# Tracked pool cleaning robot

## Who and why
Owners of private pools up to 12 m long want the pool cleaned without brushing it by hand. We sell through pool dealers, who also repair. A contract maker builds it.

## It must
- Scrub and vacuum floor, walls and waterline
- Travel at 12 m/min or more and filter at least 15 m³/h
- Hold 2.5 litres of debris. The owner empties it without turning the robot over, and dirt must not fall back into the pool
- Stay shut against a 50 N pull on any part the owner opens
- Sink, but weigh no more than 10 N under water
- Bear a 150 N lift by hand, with water still inside

## Limits
- 600 x 540 x 300 mm when stowed; 12 kg dry
- IP68 at 5 m; chlorinated water, sun and sand
- A 12 mm test finger must not enter the water outlet
- Pump speed 2,800 rpm at most, for noise at the waterline

## It connects to
- Our poolside supply: 30 V DC, 180 W at most, with the only switch
- Our 18 m floating cable: 9 mm thick, with a plug up to 28 mm wide and 50 mm long. A tug on the cable must not reach the plug

## Business
- 20,000 a year
- Factory cost 160 euros at most, without supply and cable
- Dealers change tracks and brushes with cross-head screwdrivers

## The maker
An appliance contractor with a toolroom, plastics and metalworking shops, electronics and final assembly. Its suppliers cover castings, pressings, turned parts, rubber, foam, textiles, extrusions, springs, motors and seals.

---

**What holds it on a wall**

The hardest place is the wall, so I start there. At 15 m³/h the pump moves 4.2 kg of water a second. If it leaves through about 2,000 mm² of openings in the top, it leaves at 2.1 m/s and pushes back with 4.2 x 2.1 = 9 N. That thrust presses the robot against the wall. If the robot weighs 4 to 5 N under water, the grip needs a friction coefficient near 0.5. At the permitted 10 N it would need more than 1. So I trim with foam well below the limit, and put foam rings between the brushes for grip on wet tile.

The thrust must also act near the middle. One large filter beside the pump would push the pump about 90 mm off centre. With rollers 340 mm apart, one would then carry 76% of the thrust and the other 24%. I put the pump in the centre and a filter on each side.

**Two filters, lifted from above**

Each filter is a cassette about 42 mm thick inside on average, 300 long and 151 high. That is 1.9 litres, or about 1.8 after the inlet collar and panel rims. Water rises through a slot in the bottom, lifts a rubber flap, and passes outward through the mesh to the pump. The flap sits on the cassette itself, so it closes when the cassette comes out. A bottom-loading bag would hold as much, but the owner would have to turn a wet robot over.

Two lids open 32 degrees. Each has a sprung acetal catch, 28 mm wide, that hooks 2 mm behind the edge of the bridge. Webs stiffen that edge, because the 50 N pull ends there.

**One motor for two tracks**

Two drive motors would steer. They would also add a second gearmotor of 1.1 kg, another shaft seal and another motor driver. The 160 euro aim decides for one. It drives the far track, and the two rollers carry the motion across to the near track. The price is that the robot cannot steer itself: it reverses, and drifts with its cable and handle.

The rollers stand on brushes 94 mm across. At 55 rpm the robot travels π x 0.094 x 55 = 16 m/min. I estimate that the brushes slip on the pool at 50 N at most, which takes 50 x 0.047 = 2.4 N m. The centre brush takes an estimated 0.3 N m, or 0.8 N m at the motor through its gears. Together that is 3.2 N m against a rated 4.

The tracks are TPU, 22 x 3 mm in the band, with no cords and no tensioner. They are fitted 1.3% short, for about 50 N of tension. At the slip limit the pulley pulls 2.4 / 0.032 = 75 N, so the runs carry about 87 and 13 N and neither goes slack when new. TPU relaxes, and below 38 N of tension one would: aged tracks must be measured, and corded if they fall short. At the motor's peak of 7.5 N m one run would go slack. I rely on the brushes slipping first.

**A centre brush that outruns the robot**

The centre brush should scrub, not just roll. Gears of 47, 29 and 17 teeth turn it at 152 rpm, so its tips move at twice travel speed. Two gears alone would turn it the wrong way. At 91.5 mm between axes the larger would also be 134 mm across, and would foul the guide wheel posts 71 mm from its axis.

If the brush jams at peak torque, each mesh carries 7.5 / 0.03525 = 213 N, and the idler's stud carries both, 425 N. The stud is 10.7 mm thick where its webs end, 7.6 mm from the middle of the teeth. That gives about 27 MPa in ABS that yields near 40. A notch factor of 1.5 at the web ends would use that up, so the stud must grow or the drive's current limit fall. The stud is part of the chassis, so four webs and a braced ring support its root.

**Keeping water out of one box**

Both motors and the board share one sealed box, with one cover gasket and one test. Separate housings would need a sealed cable between them. Each motor passes through the wall on a threaded brass nose, M40 x 1.5, which carries the shaft seal and gives heat to the water. The box is glass-filled polypropylene, 3.2 mm thick. At 5 m the pressure is 49 kPa. A side wall 98 mm high, held at top and bottom, sees 0.5 x 0.049 x (98 / 3.2)² = 23 MPa.

The pump motor drives its impeller directly at 2,800 rpm. The blades turn 90 degrees in 18 mm, a lead of 72 mm, so without slip they would move water at 3.4 m/s. The brief's flow needs 1.3 m/s in the duct. A bought 90 W motor is chosen for this, and the gearmotor is rated at 40 W, so together they take 130 W.

The cable runs straight up from its socket, through a toothed clamp, and out of the shell. The clamp takes a tug before the plug does. Inside the box, short plugged leads join socket, board and motors. No lead crosses a moving joint.

**The handle is also a float**

The handle turns on two acetal pins and lies down on either lid. Foam at its free end raises it under water. The pins sit in slots, so they can be moved from end to end; a sprung button locks each. With a pin at each end the handle stands 11.5 degrees askew and leads the robot aside, which partly makes up for the missing steering. In the lift each pin carries 75 N, or up to 150 N if the handle is held by one arm. With 12 mm from slot to shoulder, that puts about 22 MPa in the pin.

**Materials and tools for 20,000 a year**

This volume pays for moulds, and moulding puts posts, saddles, screw bosses and bearings into parts that are needed anyway. The chassis is the clearest case: one ABS moulding holds nearly every axis, at the cost of slides on all four sides. The large parts in the sun are ASA. Hidden structure is ABS, which costs less. Gears, pulleys and catches are acetal and run wet, with about 0.3 mm of play to shed sand. Walls are mostly 2.5 mm, with draft.

Roller tubes and brush core have a constant section, so they are extruded PVC cut to length. The inlet flaps are die-cut. To save tools, six bushes share one mould, as do the four roller wheels and the four guide wheels. Each lid fits either end when turned round. Motors, seals, socket, O-rings and screws are bought.

**Putting it together, and taking it apart**

The motor unit is closed first and can be leak-tested alone. Its dowels locate it in the chassis, then come centre brush, gears, bottom plate, lids and shell. Pulleys, guide wheels, floats, rollers and tracks follow, and the side plates trap them. Outlet cover and cassettes go in last.

A dealer reaches a track through four cross-head screws. One screw frees the outlet cover, and four more the duct round the impeller.

**Against the brief**

- Floor, walls and waterline: to be tested, coverage above all, since there is no steering.
- Speed: met, 16 m/min at rated motor speed. Flow: to be tested; I expect about 17 m³/h.
- Debris: met, about 3.6 litres. Emptying from above: met. Dirt held by the flap: to be tested.
- 50 N pull on a lid, or on a filter panel in its clips: to be tested.
- Weight under water: to be tested; I estimate 4 to 5 N. It acts about 80 mm off centre, because the gearmotor is on one side, and larger foam blocks there correct only part of that. They nearly fill the loop of their track, so if it veers on the wall, the other side needs ballast, within the 10 N.
- 150 N lift: to be tested over the whole path. The pins have margin: 22 MPa, doubled for the sharp shoulder, stays below acetal's yield near 65.
- Size: met, about 510 x 478 x 265 mm with the handle down at the end where its pins stand. Folded over the other lid without moving the pins, it rises to about 315 mm, which is over the limit. That stays open: the float must become flatter, or the buyer, not yet asked, accept moving the pins first. Mass: met, 10 kg.
- IP68 at 5 m: to be tested, with the flat box cover as the part to watch. Chlorine, sun and sand: to be tested.
- Test finger: met, the widest outlet slot is 10.7 mm. The cable leaves beside the outlet through a slot just as wide, open toward the outlet cover, so that the cable slips in sideways while the cover is off. A round 24 mm hole would leave a gap of up to 15 mm beside the cable, and a finger would fit through it into the room the pump draws from.
- Pump speed: not shown. The motor is rated at the limit itself, 2,800 rpm, and runs faster at light load; the board must cap its speed, and flow be tested so. Supply: 30 V and about 130 W of motors, or (3.8 + 3) x 24 = 163 W with the drive at its current limit. Whether the other 17 W cover the board and 18 m of cable has to be worked out.
- Cable and plug: met for room, 30 mm between the anchor's legs and 58 mm from socket to clamp. Tug on the cable: to be tested.
- Cross-head service of tracks and brushes: met, four screws for a track, eight for the rollers or the centre brush.
- Factory cost: not costed, which must be done before release. The single drive motor, shared moulds and ABS inside serve it.

design.py (build123d, millimetres) builds the pieces and their assembly, and ends with product, the parts list, where each made piece names the folder of its shop programs. Its other words: bodies: what moves as one, the first standing still; joins: how the copies of a body hold; joints: a tree, each at 0 in the pose drawn; after: joints that move first; holds_by: the pair that keeps a setting, or hand, or load; loose: taken away before the rest moves; stops: copies that meet at the end of a range; couples: gears, screws, belts and cables; rolls: how it runs on the floor; springs: their two ends; cables: drawn only; order: each copy with the way it comes from, and how far; show: about six seconds of the product at work; along: threaded on before the wire is fixed; limbs: a latch, tab or flap that bends as part of its piece; yearly: how many are made in a year; spec: the ratings, loads, sizes and flows of such a product; turn: leaves its place by turning; drives: what moves each axis. Part 1 of 3:

FILE: design.py
"""Tracked pool cleaning robot: one drive motor, one pump, two rollers, a centre brush and two filter cassettes."""
from functools import cache
from math import acos, asin, atan2, copysign, cos, degrees, hypot, pi, radians, sin, sqrt, tan

from build123d import *


# Mouldings
WALL = 2.5
DRAFT = 1
DEEP_DRAFT = 0.6
PLAY = 0.3  # running and sliding fits, wide enough to shed sand
SLIP = 0.2  # keyed pieces that are pushed together by hand
SOFT_GRIP = 0.4  # by so much foam is drawn into what holds it
PILOT = {2.9: 2.3, 3.5: 2.8, 4.2: 3.3}  # cored holes for thread-forming screws
CLEAR = {2.9: 3.5, 3.5: 4.1, 4.2: 4.8}
BOSS = {2.9: 6.2, 3.5: 7.5, 4.2: 8.8}

# Running gear; y sizes are distances from the middle plane
ROLLER_X, ROLLER_Z, BRUSH_R = 170, 47, 47
GUIDE_X, GUIDE_Z, GUIDE_R = 69, 109, 17
TRACK_Y, TRACK_W, TRACK_T, LUG_H, TOOTH_H, TRACK_TEETH = 174, 22, 3, 4, 3.2, 47
WHEEL_R, WHEEL_TEETH, TRACK_STRETCH = 31.5, 10, 1.2  # the track is drawn this far into its wheels: 1.3% short, for 50 N at 95 Shore A
RIM_Y, WHEEL_FLANGE_Y = (173, 196.5), 171.4
AXLE_D, AXLE_END = 12, 204.5
BUSH_D, BUSH_L, BUSH_FLANGE, BUSH_Y, CLIP_D = 18, 6.5, 1.5, 198.5, 24
TUBE_D, TUBE_WALL, TUBE_END, KEYWAY = 50, 3.7, 170.5, (5, 1.2)
TUBE_KEYS, CORE_KEYS = WHEEL_TEETH // 2, 4  # on any key of its tube a wheel is in step with its fellow
SLEEVE_D, WHEEL_PORT_R, WHEEL_PORT_D = TUBE_D + 5, 16.5, 9  # the ports flood and drain the tube
RING_Y, RING_BORE, BRUSH_END, FINS = (95, 124), 46, 155, 12
MODULE, PULLEY_TEETH, IDLER_TEETH, PINION_TEETH = 1.5, 47, 29, 17
GEAR_Y = (162, 172)
CENTRE_Z, CENTRE_R, CENTRE_END, CORE_D, CORE_HEX = 34.5, 34.5, 132, 20, 10
IDLER_Z = CENTRE_Z + MODULE * (PINION_TEETH + IDLER_TEETH) / 2
DRIVE_Z = IDLER_Z + MODULE * (IDLER_TEETH + PULLEY_TEETH) / 2
IDLER_STUD, IDLER_RING, IDLER_RIB_X, IDLER_HUB_Y = 10.4, (14, 18.8), 28, 160  # the idler's stud, the thrust ring round it and the rib that braces them
JOURNAL_D, STUB_D = 19, 15  # the pulley runs in the chassis and in the side plate
PIN_AF, PIN_Y, PIN_POINT, PIN_PLAY = 11.11, (135, 190), 9.5, 0.4  # the drive pin is 7/16 inch hexagon bar; its play in the motor's shaft takes up their offset
GUIDE_POST_D, GUIDE_Y, POST_END = 19, (173.8, 196.5), 204

# Side plate: depth, lean of the wall in degrees, and the right half of the outline (x, z, radius)
PLATE_ROWS = [(175.6, 8, [(0, 187, 100), (98, 153, 30), (118, 89, 8), (208, 79, 28), (208, 20, 27)]),
              (183, 10, [(0, 184, 97), (97.5, 150.5, 29), (117.5, 88.5, 8), (208, 79, 28), (208, 20, 27)]),
              (190, 14, [(0, 181, 94), (97, 148, 28), (117, 88, 8), (207.5, 78.5, 28), (207.5, 20.5, 27)]),
              (197.5, 22, [(0, 177, 90), (96, 145, 27), (116, 87, 9), (207, 78, 27.5), (207, 21, 26.5)]),
              (203, 48, [(0, 169, 80), (93, 139, 24), (113, 84, 12), (205, 75, 25), (205, 23, 24)]),
              (206.5, 72, [(0, 158, 70), (87, 130, 20), (108, 79, 16), (201, 70, 21), (201, 26, 20)]),
              (208, 88, [(0, 146, 60), (81, 120, 16), (103, 73, 20), (195, 64, 16), (195, 30, 16)])]
PLATE_RIM_Y, PLATE_STEP_Z, PLATE_SEAT_Y = 197.5, 94, 178
LOW_SCREW, PLATE_HOLE, GUIDE_SLOT = (131, 39), 5.2, 0.7  # hole and slot take up the scatter of two mouldings
PLATE_SCREWS = [(s * x, z) for x, z in (LOW_SCREW, (GUIDE_X, GUIDE_Z)) for s in (1, -1)]

# Upper shell and outlet cover
TOP_Z, ARCH_R, LEDGE = 264.5, 870, 5.3
CROWN_X, BRIDGE_X, TOWER_X, SHOULDER_Y, BRIDGE_LOW = 45, 53, 62, 147, 243.3
SHELL_Y, SHELL_FOOT, PAD_Y, PAD_TOP = 175.3, 90, 181.5, 241
SHELL_SIDE = [(TOWER_X + 2, 197), (92, 194, 30), (120, 171, 2), (126, 198, 3), (138, 194, 6), (145, 148, 40), (137, 118), (128, 97), (100, 97), (89, 112), (87, 128), (76, 140), (46, 158), (0, 174, 60)]
SHELL_BEAD = [(64, 186), (86, 180, 20), (134, 124), (135.5, 128), (88, 183, 22), (64, 189.5)]
SHELL_SCREWS, SHELL_SEAT_Y = [(95, 123), (-95, 123)], 174.95
COVER_Y, COVER_SCREW_Y, COVER_SEAT_Z = (-67, 61), 64, 252
CABLE_Y, CABLE_SLOT = -75, 10.5  # too narrow for a finger, and open toward the cover, so that the cable slips in sideways
GRILLE = [(8.5, 19, 0, 1.8), (21, 25, 30, 2), (27.5, 31.5, 0, 3)]  # radii of each ring of slots, angle and width of its spokes
SCOOP_X, SCOOP_Y, SCOOP_Z = 42.8, 54, 253.5
WEB_X, WEB_TOP, WEB_T, WEB_DRAFT = 40, SCOOP_Z - WALL - PLAY, 1.5, 4  # the webs under the scoops of the cover; the duct lifts out between them
PAD_HALF, BEZEL_X, BEZEL_Y, BEZEL_TOP = 51.5, 21, 160, 248.4
BUTTON_X, BUTTON_Y, BUTTON_Z, BUTTON_TRAVEL, NOTCH_Y = 18, (157, 184), (232, 242.8), 9, 168.6
SPRING_Z, SPRING_SEAT_Y = sum(BUTTON_Z) / 2, 134  # in line with the finger
SPRING_D, SPRING_WIRE, SPRING_FREE = 9, 0.8, 29
SEAT_SCREW, SEAT_TOP, SEAT_X, TAIL_X, TAIL_W, TAIL_H = (0, 126), 244.5, 23, 16.7, 2.4, 7
TUB_R, BAR_X = 15.3, 21  # the tub behind the slot, and the bar in it

# Lid and skirt, drawn shut: height, half width, x of the corner and of the nose
HINGE_X, HINGE_Z, HINGE_D, HINGE_Y, LID_OPEN = 152, 92, 6, 170.8, 32
HINGE_JOURNAL, HINGE_SHOULDER = 7.2, 167.6
HOOD_ROWS = [(48, 171, 213.6, 251), (100, 170.4, 183, 234), (134, 169.8, 163, 222), (168, 168.7, 142, 209), (202, 165.6, 122, 194), (235, 158, 104, 177), (268, 140, 89, 158)]
LID_EDGE_X, LID_SLOPE, LID_SIDE_X, SEAM = 46, 5, 65, [(117, 176), (300, 202)]
LID_SCREWS, SKIRT_TAB_T = [(154.5, 0, 216), (130.5, 140, 186), (130.5, -140, 186)], 3.5  # at the nose and at both corners
HEEL_X, HEEL_SKEW = 4.8, 16  # from a corner screw to the heel of its tab, and the slant of the wall there
RECESS_X, RECESS_Y, PAD_X, PAD_W = (57, 89), 33, (62, 83), 24
CATCH_SCREWS, CATCH_Z, CATCH_T, CATCH_W, CATCH_ROOT, CATCH_BEND = [(103, 9), (103, -9)], 246, 1.7, 14, 96, 5
CATCH_DEPTH, CATCH_LEAD = 2, 49  # how far the barb hooks, and the slope of its lead-in from level: 16 degrees to its way
LOBE_X, LOBE_Z, HOLD_DOWN_Y = 124, 51, 55  # the lobe under the hinge that stops the open lid, and the ribs over the cassette

# Handle, drawn folded
PIVOT_X, PIVOT_Z, PIVOT_D, PIVOT_SHANK, HANDLE_SWING = 36, 217, 20, 10, (-33.5, 163.7)
PIVOT_HEAD, HEAD_Y, PIVOT_SHOULDER = 25, (167.2, 171.2), 188.5  # the head lies behind the wall of the shell
SLOT_WAIST = 176.5
ASKEW = degrees(atan2(PIVOT_X, SLOT_WAIST))  # with a pivot at each end of its slot
ARM_Y, ARM_FLARE, COVER_T, COVER_STEP = 213, 3, 9.5, (128, 2)
KNEE_SCREW = (200, 233)
FLOAT_X, FLOAT_Z, FLOAT_TILT, FLOAT_Y, FLOAT_FLOOR = 218, 243, 6, (79, 220), 83.4
# The foam fills the crest of each float, and the room under it floods; it leaves the robot some 0.4 kg heavy under water
FOAM_U, CAP_SPIGOT, FLOOD_HOLES = 41, 3, [(15, 0), (38, 36), (38, -36)]
GRIP, GRIP_WALL = [(219.6, 252.5, 4.5), (249, 268, 6), (256.5, 225, 7), (221, 244, 4.5)], 2.8
GRIP_FLARE, GRIP_ROOT = 15, [(218.6, 259.5, 6), (254, 288, 11), (266, 206, 11), (221.5, 230, 6)]  # length of the blend into a housing, and its section there
HANDLE_TILT = 7

CASSETTE_X, CASSETTE_LEAN, TIP_Z, LIFTED_Z, SEATED_Z = 87.5, 22.5, -18, 213, 100
FRAME_X, FRAME_TAPER, FRAME_Y, FRAME_TOP, FRAME_LOW, KEY_Y = 18, 2.4, 152.5, 112, -44, 159.7
PANEL_Y, PANEL_TOP, PANEL_T, BORDER, MESH_Z, MESH_T = 154, 114, 4, 7, 1, 0.3
CLIP_Y, CLIP_PIN, CLIP_H, HOOK_T, LUG_D, TAB_Y, PANEL_RIM = 98, 6, 6.5, 3.2, 9, 90, 8
CLIP_SWING, HOOK_ROOT, HOOK_BEND = -140, (7, -6), 6
KEY_W, NECK_X, NECK_LOW, FRAME_WALL = (15, 4), 18.5, -62, 2.4
INLET_Y, INLET_L, INLET_W = 52, 124, 18
# The inlet ends in a collar above the cassette's floor; the flap on it keeps the dirt in when the cassette is lifted out
COLLAR_X, COLLAR_TOP, FLAP_T, STUD_X, STUD_D = 15.4, FRAME_LOW + 13, 1.5, 10.3, 3
FLAP_STUDS = [(STUD_X, INLET_Y + k * 28) for k in range(-2, 3)]

# Chassis and bottom plate
TUB_X, TUB_Y, FLOOR_Z, TUB_WALL, SIDE_TOP, END_TOP = 120, 163.2, 17, 3.2, 182, 219
BAY_X, BAY_Y, BAY_TOP = 41, 150, 165
TUNNEL_X, TUNNEL_Y, TUNNEL_Z = 54, 134, 72.5
HOLDER_X, HOLDER_Y = 18, 141
SHELF_X, SHELF_Z, TIP_RIB_X, CHEEK_Y = 62, 194.5, 55.7, 160
DECK = [(120, 132), (161, 101), (176, 98), (176, 95.5), (160, 98.6), (120, 128.8)]  # the guard over each roller
BOTTOM_SCREWS = [(sx * 98, sy * 145) for sx in (1, -1) for sy in (1, -1)]
FLOAT_PEG_X, FLOAT_PEG_Z, FLOAT_PEGS, SIDE_FLOAT_Y = 74, 50, (-14, 14), 164.7
NEAR_FLOAT, FAR_FLOAT, FLOAT_STEP_Y = (24, 11, 181), (47, 24, 202.2), 172  # half length, half height, outer face; the lobe of a skirt swings behind the step
SADDLE_R, SADDLE_ARC = SLEEVE_D / 2 + 1.4, (75, 230)  # holds a roller against its tracks until the side plates are on
TUNNEL_VENT, GUARD_VENTS = (30, 38), [(125, y) for y in (-110, 0, 110)]
GATE_X = TUNNEL_X + 3  # the scar of the chassis' sprue, which the bottom plate clears
DRAIN, DRAIN_D, SPOUT_TOP = (CASSETTE_X, -80), 66, 50

# Motor unit
BOX_X, BOX_Y, BOX_Z, BOX_TOP, BOX_WALL, FLANGE_T = 41, 135, 84, 182, 3.2, 4
STEP_Y, STEP_TOP = -40, 136  # over the board the box is low, which leaves room for the plug and holds less air on the light side
FLANGE_X, FLANGE_Y, BOX_COVER_T = 52.5, 146, 3
BOX_MOUNTS = [(sx * 46.5, sy * 120) for sx in (1, -1) for sy in (1, -1)]
BOX_DOWELS, DOWEL_D = [(46.5, 102), (46.5, -102)], 5
BOX_SCREWS = [(sx * 46.5, y) for sx in (1, -1) for y in (-82, -41, 0, 41, 82)] + [(x, sy * 141) for x in (-34, 0, 34) for sy in (1, -1)]
# Each motor has a brass nose, M40 x 1.5, through the wall of the box: it carries the shaft's seal, and gives the motor's heat to the water
NOSE_D, NOSE_SEAT, NOSE_L, NOSE_NUT, NOSE_CORD, NOSE_GROOVE = 40, 7, 13.5, (46, 5), 2, (43.1, 2.7)
GEARMOTOR_Y, GEARMOTOR_FLANGE, DRIVE_SHAFT, DRIVE_SEAL = 131, 30, 17, (28, 6)
PUMP_Z, PUMP_SHAFT, PUMP_SEAL = BOX_TOP - NOSE_SEAT, 8, (18, 6)
PUMP_PEGS = [(s * 29, 0) for s in (1, -1)]
IMPELLER_Z, IMPELLER_H, IMPELLER_R, BLADE_TWIST = 207, 18, 31, 90
HUB_SEAT, PUMP_END = 217.5, 39.5  # seat of the impeller's screw, and the length of the shaft from the motor's flange
DUCT_Z, DUCT_R = (201, 251.7), 32
DUCT_SCREWS = [(sx * 33, sy * 27) for sx in (1, -1) for sy in (1, -1)]
BOARD_Y, BOARD_Z, BOARD_SIZE, BOARD_R, BOARD_T = -83, STEP_TOP - 15, (68, 90), 3, 1.6
BOARD_HOLES = [(sx * 29, sy * 40) for sx in (1, -1) for sy in (1, -1)]
PLUGS = {"J1": ((-8, 37), (-3.96, 0)), "J2": ((12, -37), (-3.96, 0)), "J3": ((28, -9), (0, 2.5)), "J4": ((-18, -38), (2, 0))}  # pin 1 on the board, and the step to the next
SOCKET_D = 20
# The cable runs straight up from its plug, 28 x 50 at most, through the clamp and out of the shell
ANCHOR_X, ANCHOR_FOOT, ANCHOR_LEG, FOOT_T = 25, STEP_TOP + 12, (15, 18), 3.5
CLAMP_Z, CLAMP_SCREW, CLAMP_T, CABLE_D, CABLE_BITE = (214, 234), 9, 3.5, 9, 1.1
ANCHOR_SCREWS = [(s * ANCHOR_X, CABLE_Y) for s in (1, -1)]
CLAMP_SCREWS = [(s * CLAMP_SCREW, sum(CLAMP_Z) / 2) for s in (1, -1)]
BOARD_WINDOW = ((0, BOARD_Y - CABLE_Y), SOCKET_D + 2)  # the socket reaches through it

NEAR = Plane.XZ
FAR = Plane((0, 0, 0), x_dir=(-1, 0, 0), z_dir=(0, 1, 0))
SIDES = (NEAR, FAR)
HALF_TURN = Rot(0, 0, 180)
CUT, KEEP = Mode.SUBTRACT, Mode.INTERSECT


# Sketch and feature helpers. An outline is a list of corners (x, y) or (x, y, radius).
def outline(corners):
    points, turns = [Vector(*c[:2]) for c in corners], []
    for k, (p, c) in enumerate(zip(points, corners)):
        a, b = (points[k - 1] - p).normalized(), (points[(k + 1) % len(points)] - p).normalized()
        half, r = radians(a.get_angle(b)) / 2, c[2] if len(c) > 2 else 0
        turns.append((p + a * (r / tan(half)), p + (a + b).normalized() * (r / sin(half) - r), p + b * (r / tan(half))) if r else (p,))
    edges = []
    for k, (turn, following) in enumerate(zip(turns, turns[1:] + turns[:1])):
        assert (following[0] - turn[-1]).dot(points[(k + 1) % len(points)] - points[k]) > 0, f"radii too large at {corners[k]}"
        edges += [Edge.make_three_point_arc(*turn)] if len(turn) == 3 else []
        edges.append(Edge.make_line(turn[-1], following[0]))
    return Face(Wire(edges))


def winding(corners):
    return 1 if sum(a[0] * b[1] - a[1] * b[0] for a, b in zip(corners, corners[1:] + corners[:1])) > 0 else -1


def inset(corners, by):
    """The outline with every side moved inward."""
    hand, points, out = winding(corners), [Vector(*c[:2]) for c in corners], []
    for k, (p, c) in enumerate(zip(points, corners)):
        a, b = (p - points[k - 1]).normalized(), (points[(k + 1) % len(points)] - p).normalized()
        moved = p + Vector(-a.Y - b.Y, a.X + b.X) * (hand * by / (1 + a.dot(b)))
        convex = 1 if a.cross(b).Z * hand > 0 else -1
        out.append((moved.X, moved.Y, max(c[2] - convex * by, 0.5) if len(c) > 2 and c[2] else 0))
    return out


def about_y(half):
    return half + [(-c[0], *c[1:]) for c in half[::-1] if c[0]]


def about_x(half):
    return half + [(c[0], -c[1], *c[2:]) for c in half[::-1] if c[1]]


def rect(x0, x1, y0, y1, r=0):
    return [(x0, y0, r), (x1, y0, r), (x1, y1, r), (x0, y1, r)]


def centred(x, y, r=0, at=(0, 0)):
    return rect(at[0] - x, at[0] + x, at[1] - y, at[1] + y, r)


def polar(r, angle, at=(0, 0)):
    return (at[0] + r * cos(radians(angle)), at[1] + r * sin(radians(angle)))


def turned(corners, angle, about=(0, 0), to=None):
    c, s, to = cos(radians(angle)), sin(radians(angle)), to or about
    return [(to[0] + (p[0] - about[0]) * c - (p[1] - about[1]) * s, to[1] + (p[0] - about[0]) * s + (p[1] - about[1]) * c, *p[2:]) for p in corners]


def hexagon(flats):
    return [polar(flats / sqrt(3), 60 * k) for k in range(6)]


def prism(corners, start, end, plane=Plane.XY, draft=0):
    """The outline at start, extruded to end along the plane's normal; the draft narrows it toward end."""
    if draft < 0:
        return prism(inset(corners, abs(end - start) * tan(radians(draft))), end, start, plane, -draft)
    way = 1 if end > start else -1
    corners = [(c[0], way * c[1], *c[2:]) for c in corners]
    face, height = outline(corners[::winding(corners)]), (0, 0, abs(end - start))
    solid = Solid.extrude_taper(face, height, draft) if draft else Solid.extrude(face, height)
    return Plane(plane.offset(start).origin, plane.x_dir, plane.z_dir * way) * solid


def peg(at, d, start, end, plane=Plane.XY, draft=0):
    """A round pin, boss or hole of diameter d at start."""
    base = Plane(plane.from_local_coords((*at, start)), plane.x_dir, plane.z_dir * (1 if end > start else -1))
    length = abs(end - start)
    return Solid.make_cone(d / 2, d / 2 - length * tan(radians(draft)), length, base) if draft else Solid.make_cylinder(d / 2, length, base)


def pilot(at, screw, start, end, plane=Plane.XY):
    """The cored hole for a thread-forming screw, from its mouth at start."""
    return peg(at, PILOT[screw], start, end, plane, DEEP_DRAFT)


def spun(corners, plane=Plane.XY, at=(0, 0)):
    """An outline of (radius, height) revolved about the plane's normal."""
    return plane * Pos(*at) * Solid.revolve(Plane.XZ * outline(corners), 360, Axis.Z)


def lofted(sections, ruled=False):
    """A solid through (plane, outline) sections."""
    return Solid.make_loft([plane * outline(corners).outer_wire() for plane, corners in sections], ruled)


def both(*shapes):
    """Each shape, and its twin half a turn round."""
    return [place * shape for shape in shapes for place in (Pos(), HALF_TURN)]


def barbs(r, at, length):
    """Two barbs, along x, on a split pin of radius r; they catch at that height, and lead in over length."""
    return spun([(0, at), (r + 0.55, at), (r + 0.55, at + length * 0.2), (r - 0.6, at + length), (0, at + length)]) & prism(centred(9, 1.9), at, at + length)


def split(start, end):
    return prism(centred(0.8, 9), start, end)


def lean(length, draft=DEEP_DRAFT):
    return length * tan(radians(draft))


# Side plate, lying on its inner side: x along the robot, y up, z outward
@cache
def plate_body(wall=0):
    rows = [(z - wall * sin(radians(slope)), inset(about_y(half), wall * cos(radians(slope)))) for z, slope, half in PLATE_ROWS]
    return lofted([(Plane.XY.offset(z), corners) for z, corners in rows])


def plate_track_room(more=0):
    return prism(rect(-260, 260, -30, PLATE_STEP_Z + more), PLATE_RIM_Y + more, 150, draft=-3)


def socket(at, bore, outside, mouth, root, lead):
    """A ring that stands on the plate, with a lead-in."""
    r, rim, depth = bore / 2, outside / 2, root - mouth
    return spun([(r + lead, mouth), (rim, mouth), (rim + lean(depth), root), (r - lean(depth), root), (r, mouth + lead)], at=at)


def make_side_plate():
    face, rim, r = PLATE_ROWS[-1][0], RIM_Y[1] + PLAY, (GUIDE_POST_D - 0.3) / 2
    slot = centred(r + GUIDE_SLOT, r, r - 0.01, (-GUIDE_X, GUIDE_Z))
    with BuildPart() as fittings:
        # The guide posts of the chassis pilot the plate, in a hole and a slot
        add(socket((GUIDE_X, GUIDE_Z), 2 * r, 24, rim, face, 0.8))
        add(peg((-GUIDE_X, GUIDE_Z), 24, rim, face, draft=-DEEP_DRAFT) - [prism(slot, rim, face, draft=DEEP_DRAFT), prism(inset(slot, -0.8), rim, rim + 1.5, draft=45)])
        add([peg(at, 12.6, PLATE_SEAT_Y, face, draft=-DEEP_DRAFT) for at in PLATE_SCREWS])
        add(socket((0, DRIVE_Z), STUB_D + PLAY, STUB_D + 5, rim, face, 0.8))
        for s in (1, -1):  # C-shaped clips for the roller bushes; here a side plate comes off
            x, z = at = (s * ROLLER_X, ROLLER_Z)
            mouth = prism([(x + s * 4, z - 3), (x + s * 20, z - 12), (x + s * 20, z + 12), (x + s * 4, z + 3)], BUSH_Y - 1, face, draft=DRAFT)
            add(socket(at, BUSH_D + SLIP, CLIP_D, BUSH_Y, face, 1.2) - mouth)
        add(plate_body(WALL / 2), mode=KEEP)
    with BuildPart() as plate:
        add(plate_body())
        add([plate_body(WALL), plate_track_room()], mode=CUT)
        add(fittings.part)
        # A post that keeps the pinion in the centre brush
        add(peg((0, CENTRE_Z), 11, GEAR_Y[0] + WALL + 0.5, face - 2, draft=-DEEP_DRAFT) - peg((0, CENTRE_Z), 8.6, GEAR_Y[0] + WALL, face, draft=DEEP_DRAFT))
        add([spun([(0, 170), (PLATE_HOLE / 2, 170), (PLATE_HOLE / 2, PLATE_SEAT_Y + WALL), (4.5, PLATE_SEAT_Y + WALL), (4.8, face + 1), (0, face + 1)], at=at) for at in PLATE_SCREWS], mode=CUT)
    return plate.part


# Upper shell: the arched bridge, its two towers and the side walls
def arch(drop):
    """All that lies under the top of the bridge, lowered by drop."""
    slope = asin(SHOULDER_Y / ARCH_R) * 0.93
    apex = TOP_Z + ARCH_R * (1 / cos(slope) - 1)
    profile = about_y([(0, apex, ARCH_R), (SHOULDER_Y + 4, apex - (SHOULDER_Y + 4) * tan(slope), 8), (190, 237), (190, 60)])
    return prism(inset(profile, drop), -160, 160, Plane.YZ)


def shell_plan(middle, end):
    return about_x(about_y([(middle, SHOULDER_Y - 3, 6), (end, SHOULDER_Y + 14, 12), (end, SHELL_Y - lean(195 - SHELL_FOOT), 9)])[::-1])


@cache
def bridge_body(wall=0):
    rise = lean(wall)
    with BuildPart() as body:
        add(prism(inset(shell_plan(BRIDGE_X + 0.6, TOWER_X + 0.6), wall - rise), 195 - wall, 270, draft=DEEP_DRAFT) & arch(LEDGE + wall))
        add(prism(inset(shell_plan(CROWN_X + 0.7, TOWER_X - 7), wall - rise), 195 - wall, 270, draft=DEEP_DRAFT) & arch(wall))
    return body.part


def scoops(wall=0):
    """The two finger hollows beside the grille."""
    return both(prism(inset(rect(SCOOP_X, 90, -SCOOP_Y, SCOOP_Y, 20), -wall * 0.45), SCOOP_Z - wall, 270, draft=-41))


def cover_outline(gap=0):
    side = BRIDGE_X - WALL - 0.5
    return inset(about_y([(10, COVER_SCREW_Y + 11, 8), (15, COVER_Y[1]), (side, COVER_Y[1]), (side, COVER_Y[0])]), -gap)


def shell_wall(wall=0):
    """The space between the outer faces of the side walls, less wall."""
    return prism(centred(200, SHELL_Y - wall), SHELL_FOOT, 270, draft=DEEP_DRAFT)


def under_bridge(more=0):
    """The open space below the bridge, between its towers."""
    return prism(about_y([(SHOULDER_Y - 2, BRIDGE_LOW + more), (160 + more, 232 + more), (171 + more, 60)]), -160, 160, Plane.YZ)


def stadium(r, more=0):
    """An outline round both places of a pivot."""
    return centred(PIVOT_X + r + more, r, r - 0.01, (0, PIVOT_Z))


def handle_slot(side):
    """Its ends flare outward, so that a pivot can stand askew in it."""
    r, start, end = (PIVOT_D + PLAY) / 2, HEAD_Y[1] - 0.2, PAD_Y + 1
    return lofted([(side.offset(y), stadium(r + lean(y - start), lean(max(y - SLOT_WAIST, 0), ASKEW) + 0.2 * (y > start))) for y in (start, SLOT_WAIST, end)], ruled=True)


def catch_lead():
    """The chamfer under the edge of the bridge, which the barb of a lid's catch rides down"""
    foot = (BRIDGE_X - WALL + 0.7, BRIDGE_LOW)
    return prism([polar(-3, CATCH_LEAD, foot), polar(5, CATCH_LEAD, foot), (BRIDGE_X + 4, BRIDGE_LOW - 3)], -CATCH_W - 3, CATCH_W + 3, NEAR)


def rail_webs():
    """Each stiffens the rail that a lid's catch hooks behind. The cover's opening hollows it to a web, with a wall up to the roof at both ends"""
    return [prism(rect(s * WEB_X, s * BRIDGE_X, COVER_Y[0] - WALL, COVER_Y[1] + WALL), WEB_TOP - WEB_T, 270, draft=-WEB_DRAFT) for s in (1, -1)]


def shell_roof_fittings():
    """What hangs under the roof: the bracket of the cover's screw, and for each button rails over its tails, ribs beside its tub, and the boss and backing ribs of its spring seat"""
    bracket = prism(rect(-16, 16, COVER_SCREW_Y - 7, COVER_SCREW_Y + 13.5, 5), COVER_SEAT_Z - WALL, 266, draft=-DRAFT) - prism(cover_outline(PLAY + 0.1), COVER_SEAT_Z, 270, draft=-DRAFT)
    boss = peg((0, COVER_SCREW_Y), BOSS[3.5], 239, COVER_SEAT_Z - 1, draft=-DRAFT)
    behind, tub_end = SPRING_SEAT_Y - WALL - PLAY, PIVOT_X + TUB_R + PLAY + 0.3
    ribs = [(SEAT_X - 2.4, behind - 10, behind, SPRING_Z - 4), (TAIL_X - 0.7, SPRING_SEAT_Y + 1, NOTCH_Y, BUTTON_Z[1] + PLAY), (tub_end, 163, 173, PIVOT_Z - 5)]
    fittings = both(*[prism(rect(s * x, s * (x + 1.4), start, end), low, 258, draft=-DEEP_DRAFT) for x, start, end, low in ribs for s in (1, -1)], peg(SEAT_SCREW, BOSS[2.9], SEAT_TOP, 258, draft=-DRAFT))
    return [part & bridge_body(WALL / 2) for part in (bracket, *fittings)] + [boss]


def make_upper_shell():
    inner, notch = SHELL_Y - WALL - 0.6, BUTTON_X + PLAY / 2
    pockets = [centred(2.3, 4.6, 0.8, (BUTTON_X + 4.6 + 6 * k, 234 - 0.6 * (k == 3))) for k in range(4)] + [[(44.4, 226.8, 0.8), (44.4, 237.4, 0.6), (49.6, 230.6, 8), (49.6, 220.6, 0.6)]]
    with BuildPart() as shell:
        add(bridge_body())
        # A raised bezel round each button
        add(both(prism(rect(-BEZEL_X, BEZEL_X, BEZEL_Y, PAD_Y - 0.3, 1), PAD_TOP - 1, BEZEL_TOP + 2, draft=3) & prism([(150, 200), (150, BEZEL_TOP + 3.8), (190, BEZEL_TOP - 9), (190, 200)], -30, 30, Plane.YZ)))
        add(scoops(), mode=CUT)
        add([bridge_body(WALL).cut(*scoops(WALL), *rail_webs()), under_bridge(), prism(cover_outline(PLAY + 0.1), WEB_TOP, 270, draft=-DRAFT)], mode=CUT)
        add(both(catch_lead()), mode=CUT)
        add(shell_roof_fittings())
        add([prism(rect(-CABLE_SLOT / 2, CABLE_SLOT / 2, CABLE_Y - CABLE_SLOT / 2, COVER_Y[0] + 6, 5), 256, 270, draft=-DRAFT), pilot((0, COVER_SCREW_Y), 3.5, 238, COVER_SEAT_Z), *both(pilot(SEAT_SCREW, 2.9, SEAT_TOP, SEAT_TOP + 8.6))], mode=CUT)
        for side in SIDES:
            add(prism(about_y(SHELL_SIDE), 168, 180, side) & (shell_wall() - shell_wall(WALL)))
            add([prism([(s * c[0], *c[1:]) for c in SHELL_BEAD], inner + 1, SHELL_Y + 0.6, side, 10) for s in (1, -1)])
            # Lip round the handle's slot, with a row of pockets on each side of the button
            add(prism(about_y([(PAD_HALF, PAD_TOP, 15), (PAD_HALF, PIVOT_Z - 12.8, 16)]), inner, PAD_Y, side, DRAFT))
            add([prism([(s * c[0], *c[1:]) for c in pocket], PAD_Y + 1, 174.5, side, DRAFT) for s in (1, -1) for pocket in pockets], mode=CUT)
            add(handle_slot(side), mode=CUT)
            add([prism(rect(-notch, notch, BUTTON_Z[0] - PLAY / 2, top), start, PAD_Y + 1, side, -DEEP_DRAFT) for top, start in ((260, NOTCH_Y), (BUTTON_Z[1] + PLAY, NOTCH_Y - 3))], mode=CUT)
            add([peg(at, CLEAR[3.5], 170, 180, side) for at in SHELL_SCREWS] + [prism(centred(3.2, 2, 1, (s * 22, 185.5)), 170, 180, side) for s in (1, -1)], mode=CUT)
    return shell.part


def grille_slots():
    """Three rings of six slots."""
    with BuildPart() as slots:
        for inner, outer, start, spoke in GRILLE:
            ring = spun([(inner + 0.2, 245), (outer - 0.2, 245), (outer + 0.1, 266), (inner - 0.1, 266)])
            add(ring.cut(*[prism(turned(centred(40, spoke / 2 + 0.2), start + 60 * k), 244, 267, draft=DEEP_DRAFT) for k in range(3)]))
    return slots.part


def make_outlet_cover():
    with BuildPart() as cover:
        add(bridge_body() & prism(cover_outline(), 240, 270, draft=-DEEP_DRAFT))
        add(scoops(), mode=CUT)
        with BuildPart(mode=CUT):
            add(bridge_body(WALL))
            add(scoops(WALL), mode=CUT)
            add([peg((0, 0), 2 * DUCT_R + 4, COVER_SEAT_Z + 4, 270, draft=-DRAFT), peg((0, COVER_SCREW_Y), 12, COVER_SEAT_Z, 270, draft=-DRAFT)], mode=CUT)
            add(spun([(DUCT_R, COVER_SEAT_Z), (DUCT_R + 1.9, COVER_SEAT_Z), (DUCT_R + 2, COVER_SEAT_Z + 4), (DUCT_R - 0.1, COVER_SEAT_Z + 4)]), mode=CUT)
        # Two tongues reach under the roof of the shell
        add([prism(rect(s * 28 - 7, s * 28 + 7, COVER_Y[0] - 3.5, COVER_Y[0] + 2.4), 256.8, 258.7) + prism(rect(s * 28 - 7, s * 28 + 7, COVER_Y[0] - 0.21, COVER_Y[0] + 2.4), 257, 260.5) for s in (1, -1)])
        add(grille_slots(), mode=CUT)
        add(peg((0, 0), 12, COVER_SEAT_Z, TOP_Z - WALL, draft=DRAFT), mode=CUT)
        add([peg((0, COVER_SCREW_Y), 8.4, COVER_SEAT_Z + WALL, 270, draft=-DRAFT), peg((0, COVER_SCREW_Y), CLEAR[3.5], 250, 270)], mode=CUT)
    return cover.part


def make_handle_button():
    """Pushed in, it draws its bar from between the two places of the pivot's head; z is outward."""
    (back, tip), (under, top), front, stop = BUTTON_Y, BUTTON_Z, HEAD_Y[1], SPRING_SEAT_Y + BUTTON_TRAVEL
    across, floor = Plane((0, 0, 0), (0, 0, 1), (-1, 0, 0)), back + 2.2
    ribbed = [(NOTCH_Y + 1.5 + 3.3 * k + step, top - 0.6 * k - drop) for k in range(4) for step, drop in ((0, 0.15), (0.5, 0.55), (3, 0.65))]
    with BuildPart() as button:
        add(prism([(back, under - 1), (front - 0.1, under - 1), (front - 0.1, under), (tip - 0.6, under + 0.2), (tip, under + 1), (tip, top - 3), *ribbed[::-1], (back, top)], -BUTTON_X - 1, BUTTON_X + 1, across)
            & prism(centred(BUTTON_X + 0.1, 60, at=(0, top)), back, tip, draft=DEEP_DRAFT))
        # The tub closes against the wall, and keeps the pump from drawing through the slot
        add(prism(stadium(TUB_R + 0.15), back, front, draft=DEEP_DRAFT) - prism(stadium(TUB_R - 1.7), front, floor, draft=DEEP_DRAFT))
        add(prism(centred(BAR_X + 0.1, 6, 1, (0, PIVOT_Z)), floor - 1, front - 0.4, draft=DEEP_DRAFT))
        add(prism(centred(BAR_X - 2.3, 3.7, at=(0, PIVOT_Z)), back, front - 2.8, draft=DRAFT), mode=CUT)
        add([prism(rect(s * 4.6, s * (TAIL_X - TAIL_W / 2 - 0.3), under + 2.2, top - 3.8), back, tip - 2.2, draft=DRAFT) for s in (1, -1)], mode=CUT)
        # Two tails run through the spring seat, and their shoulders end the stroke
        for s in (1, -1):
            add(prism(rect(s * TAIL_X - TAIL_W / 2 - 0.2, s * TAIL_X + TAIL_W / 2 + 0.2, top - TAIL_H - 0.2, top), back, SPRING_SEAT_Y - WALL - 2, draft=0.5))
            add(prism(rect(s * TAIL_X - TAIL_W / 2, s * TAIL_X + TAIL_W / 2, under - 0.8, top - 2), back, stop, draft=0.5))
        # A hollow peg centres the spring
        add(peg((0, SPRING_Z), SPRING_D - 2 * SPRING_WIRE - 0.4, back, back - 2.5, draft=6))
        add(peg((0, SPRING_Z), 4.4, back - 2.5, tip - 2.2, draft=DRAFT), mode=CUT)
    return button.part


def make_spring_seat():
    """Screwed under the roof once the button is in; it guides the button's tails in two forks. z is outward"""
    screw, face, low, fork = SEAT_SCREW[1], SPRING_SEAT_Y, BUTTON_Z[0] - 2, (TAIL_W + PLAY) / 2
    with BuildPart() as seat:
        add(prism(rect(-SEAT_X, SEAT_X, low, SEAT_TOP + 0.1, 1), face, face - WALL))
        add([prism(centred(fork, 10, 0.3, (s * TAIL_X, BUTTON_Z[1] - TAIL_H - PLAY / 2 + 10)), face, face - WALL) for s in (1, -1)], mode=CUT)
        add(prism(rect(-8, 8, SEAT_TOP - 2.1, SEAT_TOP + 0.08), face - WALL, screw - 5, draft=DEEP_DRAFT))
        add([prism(rect(x - 0.8, x + 0.8, low, SEAT_TOP - 1), face - WALL, screw, draft=DEEP_DRAFT) - prism([(SEAT_TOP - 2, screw), (low - 2, screw), (low + 1, face - WALL)], -20, 20, Plane.YZ) for x in (-7, 7)])
        add(peg((0, SPRING_Z), 6, face, face + 2, draft=10))
        add(prism(rect(-CLEAR[2.9] / 2, CLEAR[2.9] / 2, screw - 9, screw + CLEAR[2.9] / 2, 1.7), -SEAT_TOP - 1, -SEAT_TOP + 3, Plane.XZ), mode=CUT)
    return seat.part


def make_button_spring():
    with BuildPart() as spring:
        add(peg((0, 0), SPRING_D, 0, BUTTON_Y[0] - SPRING_SEAT_Y) - peg((0, 0), SPRING_D - 2 * SPRING_WIRE, 0, SPRING_FREE))
    return spring.part


# Lid and skirt, drawn shut over the right-hand well
def shut(corners):
    """An outline of the open lid, as it lies when the lid is shut."""
    return turned(corners, LID_OPEN, (HINGE_X, HINGE_Z))


def lid_top(drop):
    crest = TOP_Z - LEDGE + WALL + lean(BRIDGE_X - LID_EDGE_X, LID_SLOPE) + 0.08
    return Pos(LID_EDGE_X, 0, crest) * Rot(0, LID_SLOPE, 0) * peg((0, -ARCH_R), 2 * (ARCH_R - drop), -80, 260, Plane.YZ)


@cache
def hood_wall(wall=0):
    return lofted([(Plane.XY.offset(z), inset(about_x([(z / 12, side), (corner, side, 12), (nose, 0, 230)]), wall)) for z, side, corner, nose in HOOD_ROWS])


@cache
def hood_body(wall=0):
    with BuildPart() as hood:
        add(hood_wall(wall * 1.04) & lid_top(wall))
        top = max(hood.faces().filter_by(GeomType.CYLINDER), key=lambda f: f.area)
        fillet([e for e in top.edges() if e.center().X > 30], 6 - wall)
        # Raised middle panel and the recess of the catch
        panel = inset(about_x([(30, 58), (121, 86, 8), (155, 0, 200)]), wall)
        add(prism(inset(panel, -6), 243, 268, draft=28) & lid_top(wall - 1.3) & hood_wall(5 + wall))
        add(prism(inset(rect(*RECESS_X, -RECESS_Y + 2, RECESS_Y - 2, 8), -wall), 254 - wall, 270, draft=-15), mode=CUT)
    return hood.part


def lid_edge(more=0):
    """What is cut away toward the bridge."""
    return prism(about_x([(0, 200), (LID_SIDE_X + more, 200), (LID_SIDE_X + more, 163, 6), (LID_EDGE_X + 8 + more, 142.5, 5), (LID_EDGE_X + more, 140, 3)]), 262, 40, draft=1.6) + prism(rect(0, LID_EDGE_X + more, -200, 200), 261, 280)


def under_lid(more=0):
    """All below the seam, and below the lower corner of the lid."""
    seam = shut([(x, z + more) for x, z in SEAM])
    return prism([*seam, (320, 20), (0, 20), (0, 168 + more), (LID_SIDE_X - 2, 168 + more)], -200, 200, NEAR)


def skirt_outline():
    lobe = [(160.5, 81, 4), (140.5, 69, 30), (LOBE_X + 11.5, LOBE_Z, 3), (LOBE_X, LOBE_Z, 3), (LOBE_X - 1.5, 96, 20)]
    return shut([*[(x, z - 0.7) for x, z in SEAM], (300, 98), (193, 98), (183, 84, 4), (160, 83, 8)]) + lobe + shut([(132, 137, 20)])


def make_lid():
    with BuildPart() as fittings:
        add([peg((x, y), BOSS[3.5], z, 240, draft=-DRAFT) for x, y, z in LID_SCREWS] + [peg(at, BOSS[2.9], CATCH_Z, 262, draft=-DRAFT) for at in CATCH_SCREWS])
        # Ribs that close the pump's room: along the bridge, and from side to side behind the end wall of the well
        add([prism(centred(0.6, 62, at=(BRIDGE_X + 1.2, 0)), 250, 264, draft=-DEEP_DRAFT), prism(centred(0.6, 122, at=(TUB_X + 3, 0)), END_TOP - 4, 262, draft=-DEEP_DRAFT)])
        add([prism(centred(0.6, 26, at=(TUB_X + 3.3, s * 145)), SIDE_TOP - 4, 262, draft=-DEEP_DRAFT) for s in (1, -1)])
        add(under_lid() - prism(centred(300, TUB_Y + 1), 100, 270), mode=CUT)
        add(prism(centred(4, 1.2, at=(TUB_X + 3, 0)), 262, END_TOP - 5, draft=-DEEP_DRAFT), mode=CUT)  # a slit that vents the nose
        # Ribs that hold the cassette down on its inlet
        add([prism(centred(11, 0.6, at=(CASSETTE_X - 2.5, s * HOLD_DOWN_Y)), SEATED_Z + FRAME_TOP + 0.4, 262, draft=-DEEP_DRAFT) for s in (1, -1)])
        add(hood_body(WALL / 2), mode=KEEP)
    with BuildPart() as lid:
        add(hood_body())
        add([under_lid(), lid_edge()], mode=CUT)
        add(hood_body(WALL), mode=CUT)
        add(fittings.part)
        add(prism(rect(PAD_X[0] - 1.9, PAD_X[1] + 0.4, -PAD_W - 0.4, PAD_W + 0.4, 4), 248, 256), mode=CUT)
        add([pilot((x, y), 3.5, z, z + 12) for x, y, z in LID_SCREWS] + [pilot(at, 2.9, CATCH_Z, CATCH_Z + 9) for at in CATCH_SCREWS], mode=CUT)
    return lid.part


def skirt_tabs():
    return [(rect(x - 6, x + 34, y - 10, y + 10, 3), z) for x, y, z in LID_SCREWS]


def past_heel(x, y, z, more=0):
    """All that lies outside the heel of the corner tab with its screw at this place."""
    return prism(turned(rect(x + HEEL_X + more, x + 40, y - 25, y + 25), copysign(HEEL_SKEW, y), (x, y)), z - 4, z + 14, draft=DRAFT)


def make_skirt():
    with BuildPart() as skirt:
        add(hood_wall() & prism(skirt_outline(), -200, 200, NEAR))
        add(hood_wall(WALL * 1.04), mode=CUT)
        add(prism(shut([*[(x, z - 3.2) for x, z in SEAM], *SEAM[::-1]]), -200, 200, NEAR) - hood_wall(0.8), mode=CUT)  # the groove of the seam
        for (corners, z), (x, y, _) in zip(skirt_tabs(), LID_SCREWS):
            tab = prism(corners, z, z - SKIRT_TAB_T, draft=DRAFT)
            if y:  # a corner tab hangs from the rim by a heel, which is cored from below
                tab += past_heel(x, y, z) & prism(inset(corners, 0.1), z - 1, z + 12, draft=-DRAFT) & under_lid(-0.7)
                tab -= past_heel(x, y, z, WALL) & prism(inset(corners, WALL), z - 4, z + 12, draft=DRAFT)
            else:
                tab += prism(rect(x + 6, x + 29, y - 9.5, y + 9.5), z - 1, z - 5.5, draft=DRAFT)
            add([tab & under_lid(-0.7) & hood_wall(WALL / 2), tab & hood_wall(WALL * 1.2)])
        add([peg((x, y), CLEAR[3.5], z - 5, z + 1) for x, y, z in LID_SCREWS] + [peg((HINGE_X, HINGE_Z), HINGE_JOURNAL + PLAY, -180, 180, NEAR)], mode=CUT)
    return skirt.part


def make_lid_catch():
    """A leaf under the lid, with a pad in the recess and a barb that hooks behind the edge of the bridge"""
    top, low, edge, throat = CATCH_Z, CATCH_Z - CATCH_T, BRIDGE_X - WALL - 0.2, BRIDGE_LOW - 0.7
    crest = (edge - 0.7, BRIDGE_LOW + CATCH_DEPTH)
    nose = polar(-7.4, CATCH_LEAD, crest)
    leaf = [(108, low), (108, top), (57, top), (edge + 2, throat), (edge, throat), (edge - 0.05, crest[1]), crest, nose, (nose[0] + 0.5, nose[1] - 0.6), (edge + 2.4, throat - 2.6), (58.4, low)]
    with BuildPart() as catch:
        add(prism(leaf, -CATCH_W, CATCH_W, NEAR))
        add(prism(rect(*PAD_X, -PAD_W, PAD_W, 4), low, 258, draft=DRAFT))
        chamfer(catch.faces().sort_by(Axis.Z)[-1].edges(), 1)
        add(prism(inset(rect(*PAD_X, -PAD_W, PAD_W, 4), 1.8), low, 256.2, draft=DRAFT), mode=CUT)
        add(prism(rect(85, 86.6, -12, 12), low, SEATED_Z + FRAME_TOP + 21.3, draft=DRAFT))  # meets the grip of the cassette before the leaf is overbent
        add([peg(at, CLEAR[2.9], low, top) for at in CATCH_SCREWS], mode=CUT)
    return catch.part


def make_hinge_pin():
    """Its split end snaps through the cheek of the chassis"""
    r, barb = HINGE_D / 2, CHEEK_Y - 2.3
    with BuildPart() as pin:
        add(spun([(0, barb - 1.7), (r - 0.6, barb - 1.7), (r, barb - 0.9), (r, HINGE_SHOULDER), (HINGE_JOURNAL / 2, HINGE_SHOULDER), (HINGE_JOURNAL / 2, HINGE_Y), (5.5, HINGE_Y + 0.1), (5.5, HINGE_Y + 1), (4.8, HINGE_Y + 1.4), (0, HINGE_Y + 1.5)]))
        add(barbs(r, barb, -1.7))
        add([split(barb - 3, HINGE_SHOULDER - 1.5), split(HINGE_SHOULDER + 0.5, HINGE_Y)], mode=CUT)
    return pin.part


# Handle, drawn folded. The float has its own outline: u along the arm from its inner face, v across.
def afloat(corners):
    return turned(corners, FLOAT_TILT, to=(FLOAT_X, FLOAT_Z))


HANDLE_SIDE = [(PIVOT_X - 17, PIVOT_Z - 19.3, 15), (222.5, 222, 38), *afloat([(54, -72, 26), (77, -51), (77, 51), (54, 72, 26)]), (212, 256, 16), (PIVOT_X - 17, PIVOT_Z + 15.2, 18)]
HANDLE_PLANE = Plane((PIVOT_X, 0, PIVOT_Z), (cos(radians(HANDLE_TILT)), 0, sin(radians(HANDLE_TILT))), (-sin(radians(HANDLE_TILT)), 0, cos(radians(HANDLE_TILT))))
HOUSING_END = ARM_Y + 18
ARM_SCREWS = [((PIVOT_X, PIVOT_Z), ARM_Y - 1), (KNEE_SCREW, ARM_Y + 6)]  # place, and y of the face that the cover's boss stands on
FLOAT_NOTCH = about_x([(55, 26, 6), (71, 42.5), (95, 46)])
CAP_OPENING = about_x([(4, 11, 8), (51, 60, 19), (70, 42.5), (95, 46)])


def seam_plane(out=0):
    """The slanted face between the near arm and its cover."""
    return Plane((0, -ARM_Y - out, 0), (cos(radians(ARM_FLARE)), -sin(radians(ARM_FLARE)), 0), (-sin(radians(ARM_FLARE)), -cos(radians(ARM_FLARE)), 0))


def on_seam(corners):
    return [(c[0] / cos(radians(ARM_FLARE)), *c[1:]) for c in corners]


def beyond_seam(out=0):
    return prism(rect(-50, 400, 100, 400), 0, 60, seam_plane(out))


@cache
def handle_half(wall=0):
    """The near arm with its float housing: the side outline, rounded off at the housing's end, and crowned on the faces that look inward."""
    crown = [(-85, 9, 6, 1.5), (-19, 7, 2, 0.35), (-11, 1.5, 0.5, 0.2), (0, 0, 0, 0), (11, 1.5, 0.5, 0.2), (19, 7, 2, 0.35), (90, 9, 6, 1.6)]
    plans = [(HANDLE_PLANE.offset(h), inset([(-40, -250), (-40, 16 - ARM_Y - arm), (173 + back, 7 - ARM_Y - arm, 26), (184 + back, -FLOAT_Y[0] - end, 5), (320, -FLOAT_Y[0] - end), (320, -250)], wall)) for h, arm, back, end in crown]
    rows = [(HOUSING_END, 0), *([(70, 0)] if wall else [(FLOAT_Y[0] + y, by) for y, by in ((3.6, 0), (2.1, 0.45), (1, 1.4), (-0.5, 3.6))])]
    return lofted([(NEAR.offset(y), inset(HANDLE_SIDE, wall + by + lean(HOUSING_END - y, 0.55))) for y, by in rows], ruled=True) & lofted(plans, ruled=True)


def pivot_shank(at, side=Plane.XY, more=0, draft=DEEP_DRAFT, end=ARM_Y - 1):
    """The shank of the pivot pin, with its flat."""
    start = PIVOT_SHOULDER
    return peg(at, PIVOT_SHANK + 2 * more, start, end, side, draft) & prism(rect(at[0] - 9, at[0] + 9, at[1] - 9, at[1] + 4 + more), start, end, side, draft)


def grip(wall=0):
    """The near half of the grip, which flares into its housing."""
    waist, root, later = FLOAT_Y[0] - GRIP_FLARE, FLOAT_Y[0], wall / 2
    rows = [(wall * 0.45, 0, lean(waist, 0.3 + wall / 11)), (waist + later, 0, 0), (waist + GRIP_FLARE / 2 + later, 0.22, 0), (root + later, 0.85, 0), (root + 2 + 2 * wall, 0.88 if wall else 1, 0)]
    blend = lambda part: [tuple(a + (b - a) * part for a, b in zip(*pair)) for pair in zip(GRIP, GRIP_ROOT)]
    return lofted([(NEAR.offset(y), inset(blend(part), wall + taper)) for y, part, taper in rows], ruled=True)


def handle_room():
    """The hollow of the near half: arm, housing, pivot boss and grip."""
    pivot = (PIVOT_X, PIVOT_Z)
    with BuildPart() as room:
        add(handle_half(WALL))
        add(prism(afloat(rect(68, 100, -48.3, 48.3)), HOUSING_END, FLOAT_Y[0] + 3.6, NEAR, 0.55))
        add(prism(afloat(FLOAT_NOTCH), FLOAT_Y[0] + 5, FLOAT_Y[0] - 1, NEAR))
        add(grip(GRIP_WALL))
        add(peg(pivot, 18.4, PIVOT_SHOULDER + WALL, ARM_Y - 5, NEAR, -DRAFT))
        add([peg(pivot, 13.8, PIVOT_SHOULDER + 13, PIVOT_SHOULDER, NEAR, -DRAFT), peg(KNEE_SCREW, BOSS[3.5], ARM_SCREWS[1][1], 170, NEAR, -DEEP_DRAFT)], mode=CUT)
        add([pivot_shank(pivot, NEAR, SLIP / 2, -DEEP_DRAFT, PIVOT_SHOULDER + 15), pilot(KNEE_SCREW, 3.5, ARM_Y + 7, ARM_Y - 9, NEAR)])
    return room.part


def make_handle_frame():
    with BuildPart() as frame:
        add(handle_half())
        add(grip())
        add(peg((PIVOT_X, PIVOT_Z), 23, PIVOT_SHOULDER, ARM_Y - 12, NEAR))
        add([handle_room(), beyond_seam()], mode=CUT)
        mirror(about=Plane.XZ)
    return frame.part

@cache
def arm_cover_body(wall=0):
    """Thinner toward the pivot, with a step up to the knee."""
    (step_x, step), slopes = COVER_STEP, (0, 14, 35, 57, 85)
    rows = [(-0.4, 0), (2.2, 0.3), (4.7, 1.5), (6.7, 3.7), (COVER_T - step, 6.2)]
    layer = lambda lift, less: lofted([(seam_plane(lift + out - wall * sin(radians(a))), on_seam(inset(HANDLE_SIDE, less + by + wall * cos(radians(a))))) for (out, by), a in zip(rows, slopes)])
    ramp = prism([(step_x + wall * 0.2 - 30, -ARM_Y - 6 + wall), (step_x + wall * 0.2 + 30, -ARM_Y - 22 + wall), (step_x + 30, -260), (320, -260), (320, -200), (step_x - 30, -200)], 150, 350)
    return layer(0, 0) + (layer(step, 0.25) & ramp)


def cap_opening():
    return prism(afloat(CAP_OPENING), ARM_Y + 5, 270, NEAR, -DEEP_DRAFT)


def make_near_arm_cover():
    with BuildPart() as cover:
        add(arm_cover_body() & beyond_seam(0.05))
        with BuildPart(mode=CUT):
            add(arm_cover_body(2.2))
            add(prism(afloat(inset(CAP_OPENING, -2)), ARM_Y + 5, 245, NEAR, -DEEP_DRAFT), mode=CUT)
        add([peg(at, 11, y, 240, NEAR, -DRAFT) & (arm_cover_body(1.1) + prism(centred(9, 9, at=at), y, ARM_Y + lean(at[0], ARM_FLARE) + 1, NEAR)) for at, y in ARM_SCREWS])
        # The collar round the opening enters the housing and bears on the float cap
        add(prism(afloat(about_x([(2.4, 11.6, 9.6), (51, 62.2, 20.6), (69, 45.5)])), FLOAT_Y[1] + WALL + 0.2, ARM_Y + 17, NEAR, -DEEP_DRAFT))
        add(cap_opening(), mode=CUT)
        add([spun([(0, y - 1), (CLEAR[3.5] / 2, y - 1), (CLEAR[3.5] / 2, y + WALL), (3.8, y + WALL), (4.2, 240), (0, 240)], NEAR, at) for at, y in ARM_SCREWS], mode=CUT)
    return cover.part


def make_far_arm_cover():
    with BuildPart() as cover:
        add(mirror(make_near_arm_cover(), Plane.XZ, mode=Mode.PRIVATE))
    return cover.part


def make_pivot_pin():
    """Its journal runs in the slot of the shell, and its head keeps it there; z is outward"""
    (back, neck), shoulder, end, r, head = HEAD_Y, PIVOT_SHOULDER, ARM_SCREWS[0][1], PIVOT_D / 2, PIVOT_HEAD / 2
    with BuildPart() as pin:
        add(spun([(0, shoulder - WALL), (7.1, shoulder - WALL), (7.35, back), (head - 0.4, back), (head - 0.05, back + 0.4), (head, neck), (r + 0.03, neck), (r - 0.12, shoulder - 0.6), (r - 0.7, shoulder), (0, shoulder)]))
        add(pivot_shank((0, 0)))
        add([pilot((0, 0), 3.5, end, end - 13), peg((0, 0), 4.2, shoulder - WALL, end - 15, draft=DEEP_DRAFT)], mode=CUT)
    return pin.part


def float_outline(y):
    """The section of the float at y: it narrows inward, as its housing does."""
    part = (FLOAT_Y[1] - y) / (FLOAT_Y[1] - FLOAT_Y[0])
    apex = -1 + 9 * part
    return inset(about_x([(apex, apex + 13.5, 10), (54, 67.5, 22.5), (73.5, 49.3, 3), (72, 40, 5), (86, 20, 9), (74, 0, 6)]), 1.4 * part + 0.1)


def float_body(wall, start, end):
    return lofted([(Plane.XY.offset(y), inset(float_outline(y), wall)) for y in (start, end)], ruled=True)


def rebate(keep, start, end):
    return prism(centred(120, 120), start, end) - prism(keep, start - 1, end + 1)


def float_room(wall):
    return float_body(wall, FLOAT_Y[0] + 0.8 + wall, FLOAT_Y[1] + wall / 2) - rebate(inset(FLOAT_NOTCH, wall + PLAY), 70, FLOAT_FLOOR + wall)


def make_float_shell():
    with BuildPart() as shell:
        add(float_room(0))
        add([float_room(2), *[peg(at, 8, FLOAT_FLOOR - 1, FLOAT_FLOOR + 3) for at in FLOOD_HOLES]], mode=CUT)
    return shell.part


def make_float_core():
    start, end = FLOAT_FLOOR + 2.2, FLOAT_Y[1] - CAP_SPIGOT - 0.2
    with BuildPart() as core:
        add(float_body(2 - SOFT_GRIP, start, end) & prism(rect(FOAM_U, 120, -100, 100), end, start, draft=DEEP_DRAFT))
    return core.part


def cap_vents():
    """Notches in the rim of the cap, which let the air out of its two crests"""
    return [prism(centred(6, 2, at=(84, s * 20)), FLOAT_Y[1] - 0.1, FLOAT_Y[1] + 1.2, draft=5) for s in (1, -1)]


def make_float_cap():
    start, side = FLOAT_Y[1], float_outline(FLOAT_Y[1])
    face = lambda wall: prism(rect(-50, 150, -100, 100), 0, 40, Plane((0, 0, ARM_Y + lean(FLOAT_X, ARM_FLARE) + COVER_T + 0.8 - wall), (1, 0, lean(1, ARM_FLARE)), (-lean(1, ARM_FLARE), 0, 1)))
    step = lambda wall, z: prism(centred(120, 120), z, 240) - prism(inset(CAP_OPENING, wall + PLAY), z - 1, 241, draft=DEEP_DRAFT)
    with BuildPart() as cap:
        add(prism(side, start, 240, draft=DEEP_DRAFT))
        add([step(0, start + WALL), face(0)], mode=CUT)
        add(prism(inset(side, 2), start - 1, 240, draft=DEEP_DRAFT) - step(2, start - 2) - face(2.2), mode=CUT)
        # Spigot that enters the shell
        spigot = prism(inset(side, 2.15), start, start - CAP_SPIGOT, draft=3) - prism(inset(side, 3.7), start, start - CAP_SPIGOT)
        add(spigot & prism(rect(-10, 64, -70, 70), start, start - CAP_SPIGOT))
        add(cap_vents(), mode=CUT)
    return cap.part


# Filter cassette: x through its thickness, y along it, z up
def frame_x(z):
    return FRAME_X + lean(FRAME_TOP - z, FRAME_TAPER)


NECK = centred(NECK_X, INLET_L / 2 + 6.5, 3, (0, INLET_Y))
COLLAR = centred(COLLAR_X, INLET_L / 2 + 3.2, 3, (0, INLET_Y))
PANEL_PLANE = Plane((frame_x(0), 0, 0), (0, 1, 0), (cos(radians(FRAME_TAPER)), 0, sin(radians(FRAME_TAPER))))


def cassette_ring(wall=0):
    """The frame's outside, or the room in it, which is widest at the two open faces."""
    side = inset(rect(-FRAME_Y, FRAME_Y, FRAME_LOW, FRAME_TOP, 3), wall)
    if wall:
        return prism(side, 30, 0, Plane.YZ, DEEP_DRAFT) + prism(side, -30, 0, Plane.YZ, DEEP_DRAFT)
    return prism(side, -30, 30, Plane.YZ) & prism(about_y([(frame_x(z), z) for z in (-60, 120)]), -160, 160, NEAR)


def cassette_grooves(wall=0):
    spans = [(-FRAME_Y + 7, -CLIP_Y - 10), (-CLIP_Y + 10, -24), (24, CLIP_Y - 10), (CLIP_Y + 10, FRAME_Y - 7)]
    top = [prism(inset(rect(-4, 4, *span), -wall), FRAME_TOP - 3.5 - 1.5 * wall, FRAME_TOP + 1, draft=-4) for span in spans]
    ends = [prism(inset(rect(-7, 7, 80, FRAME_TOP - 4), -wall), FRAME_Y - 3.5 - 1.5 * wall, FRAME_Y + 1, side, -4) for side in SIDES]
    return [groove - cassette_ring(wall + 3.3) if wall else groove for groove in top + ends]


def neck_passage():
    """Up the neck and the collar, and out by a slot under the flap."""
    roof = COLLAR_TOP - FRAME_WALL
    rooms = [(inset(NECK, FRAME_WALL), NECK_LOW - 1, FRAME_LOW), (inset(COLLAR, FRAME_WALL), FRAME_LOW, roof), (centred(INLET_W / 2, INLET_L / 2, 2, (-3.5, INLET_Y)), roof, COLLAR_TOP)]
    neck, collar, slot = (prism(corners, start, end, draft=DEEP_DRAFT) for corners, start, end in rooms)
    return neck + [collar, slot]


def clip_pin():
    r, seat = CLIP_PIN / 2, PANEL_TOP + 0.2
    barb = seat + CLIP_H + SLIP
    pin = spun([(0, FRAME_TOP - 1), (6, FRAME_TOP - 1), (6, seat - 0.1), (r, seat), (r, barb + 1), (r - 0.6, barb + 2), (0, barb + 2)])
    return pin + barbs(r, barb, 2) - split(seat + 0.2, barb + 3)
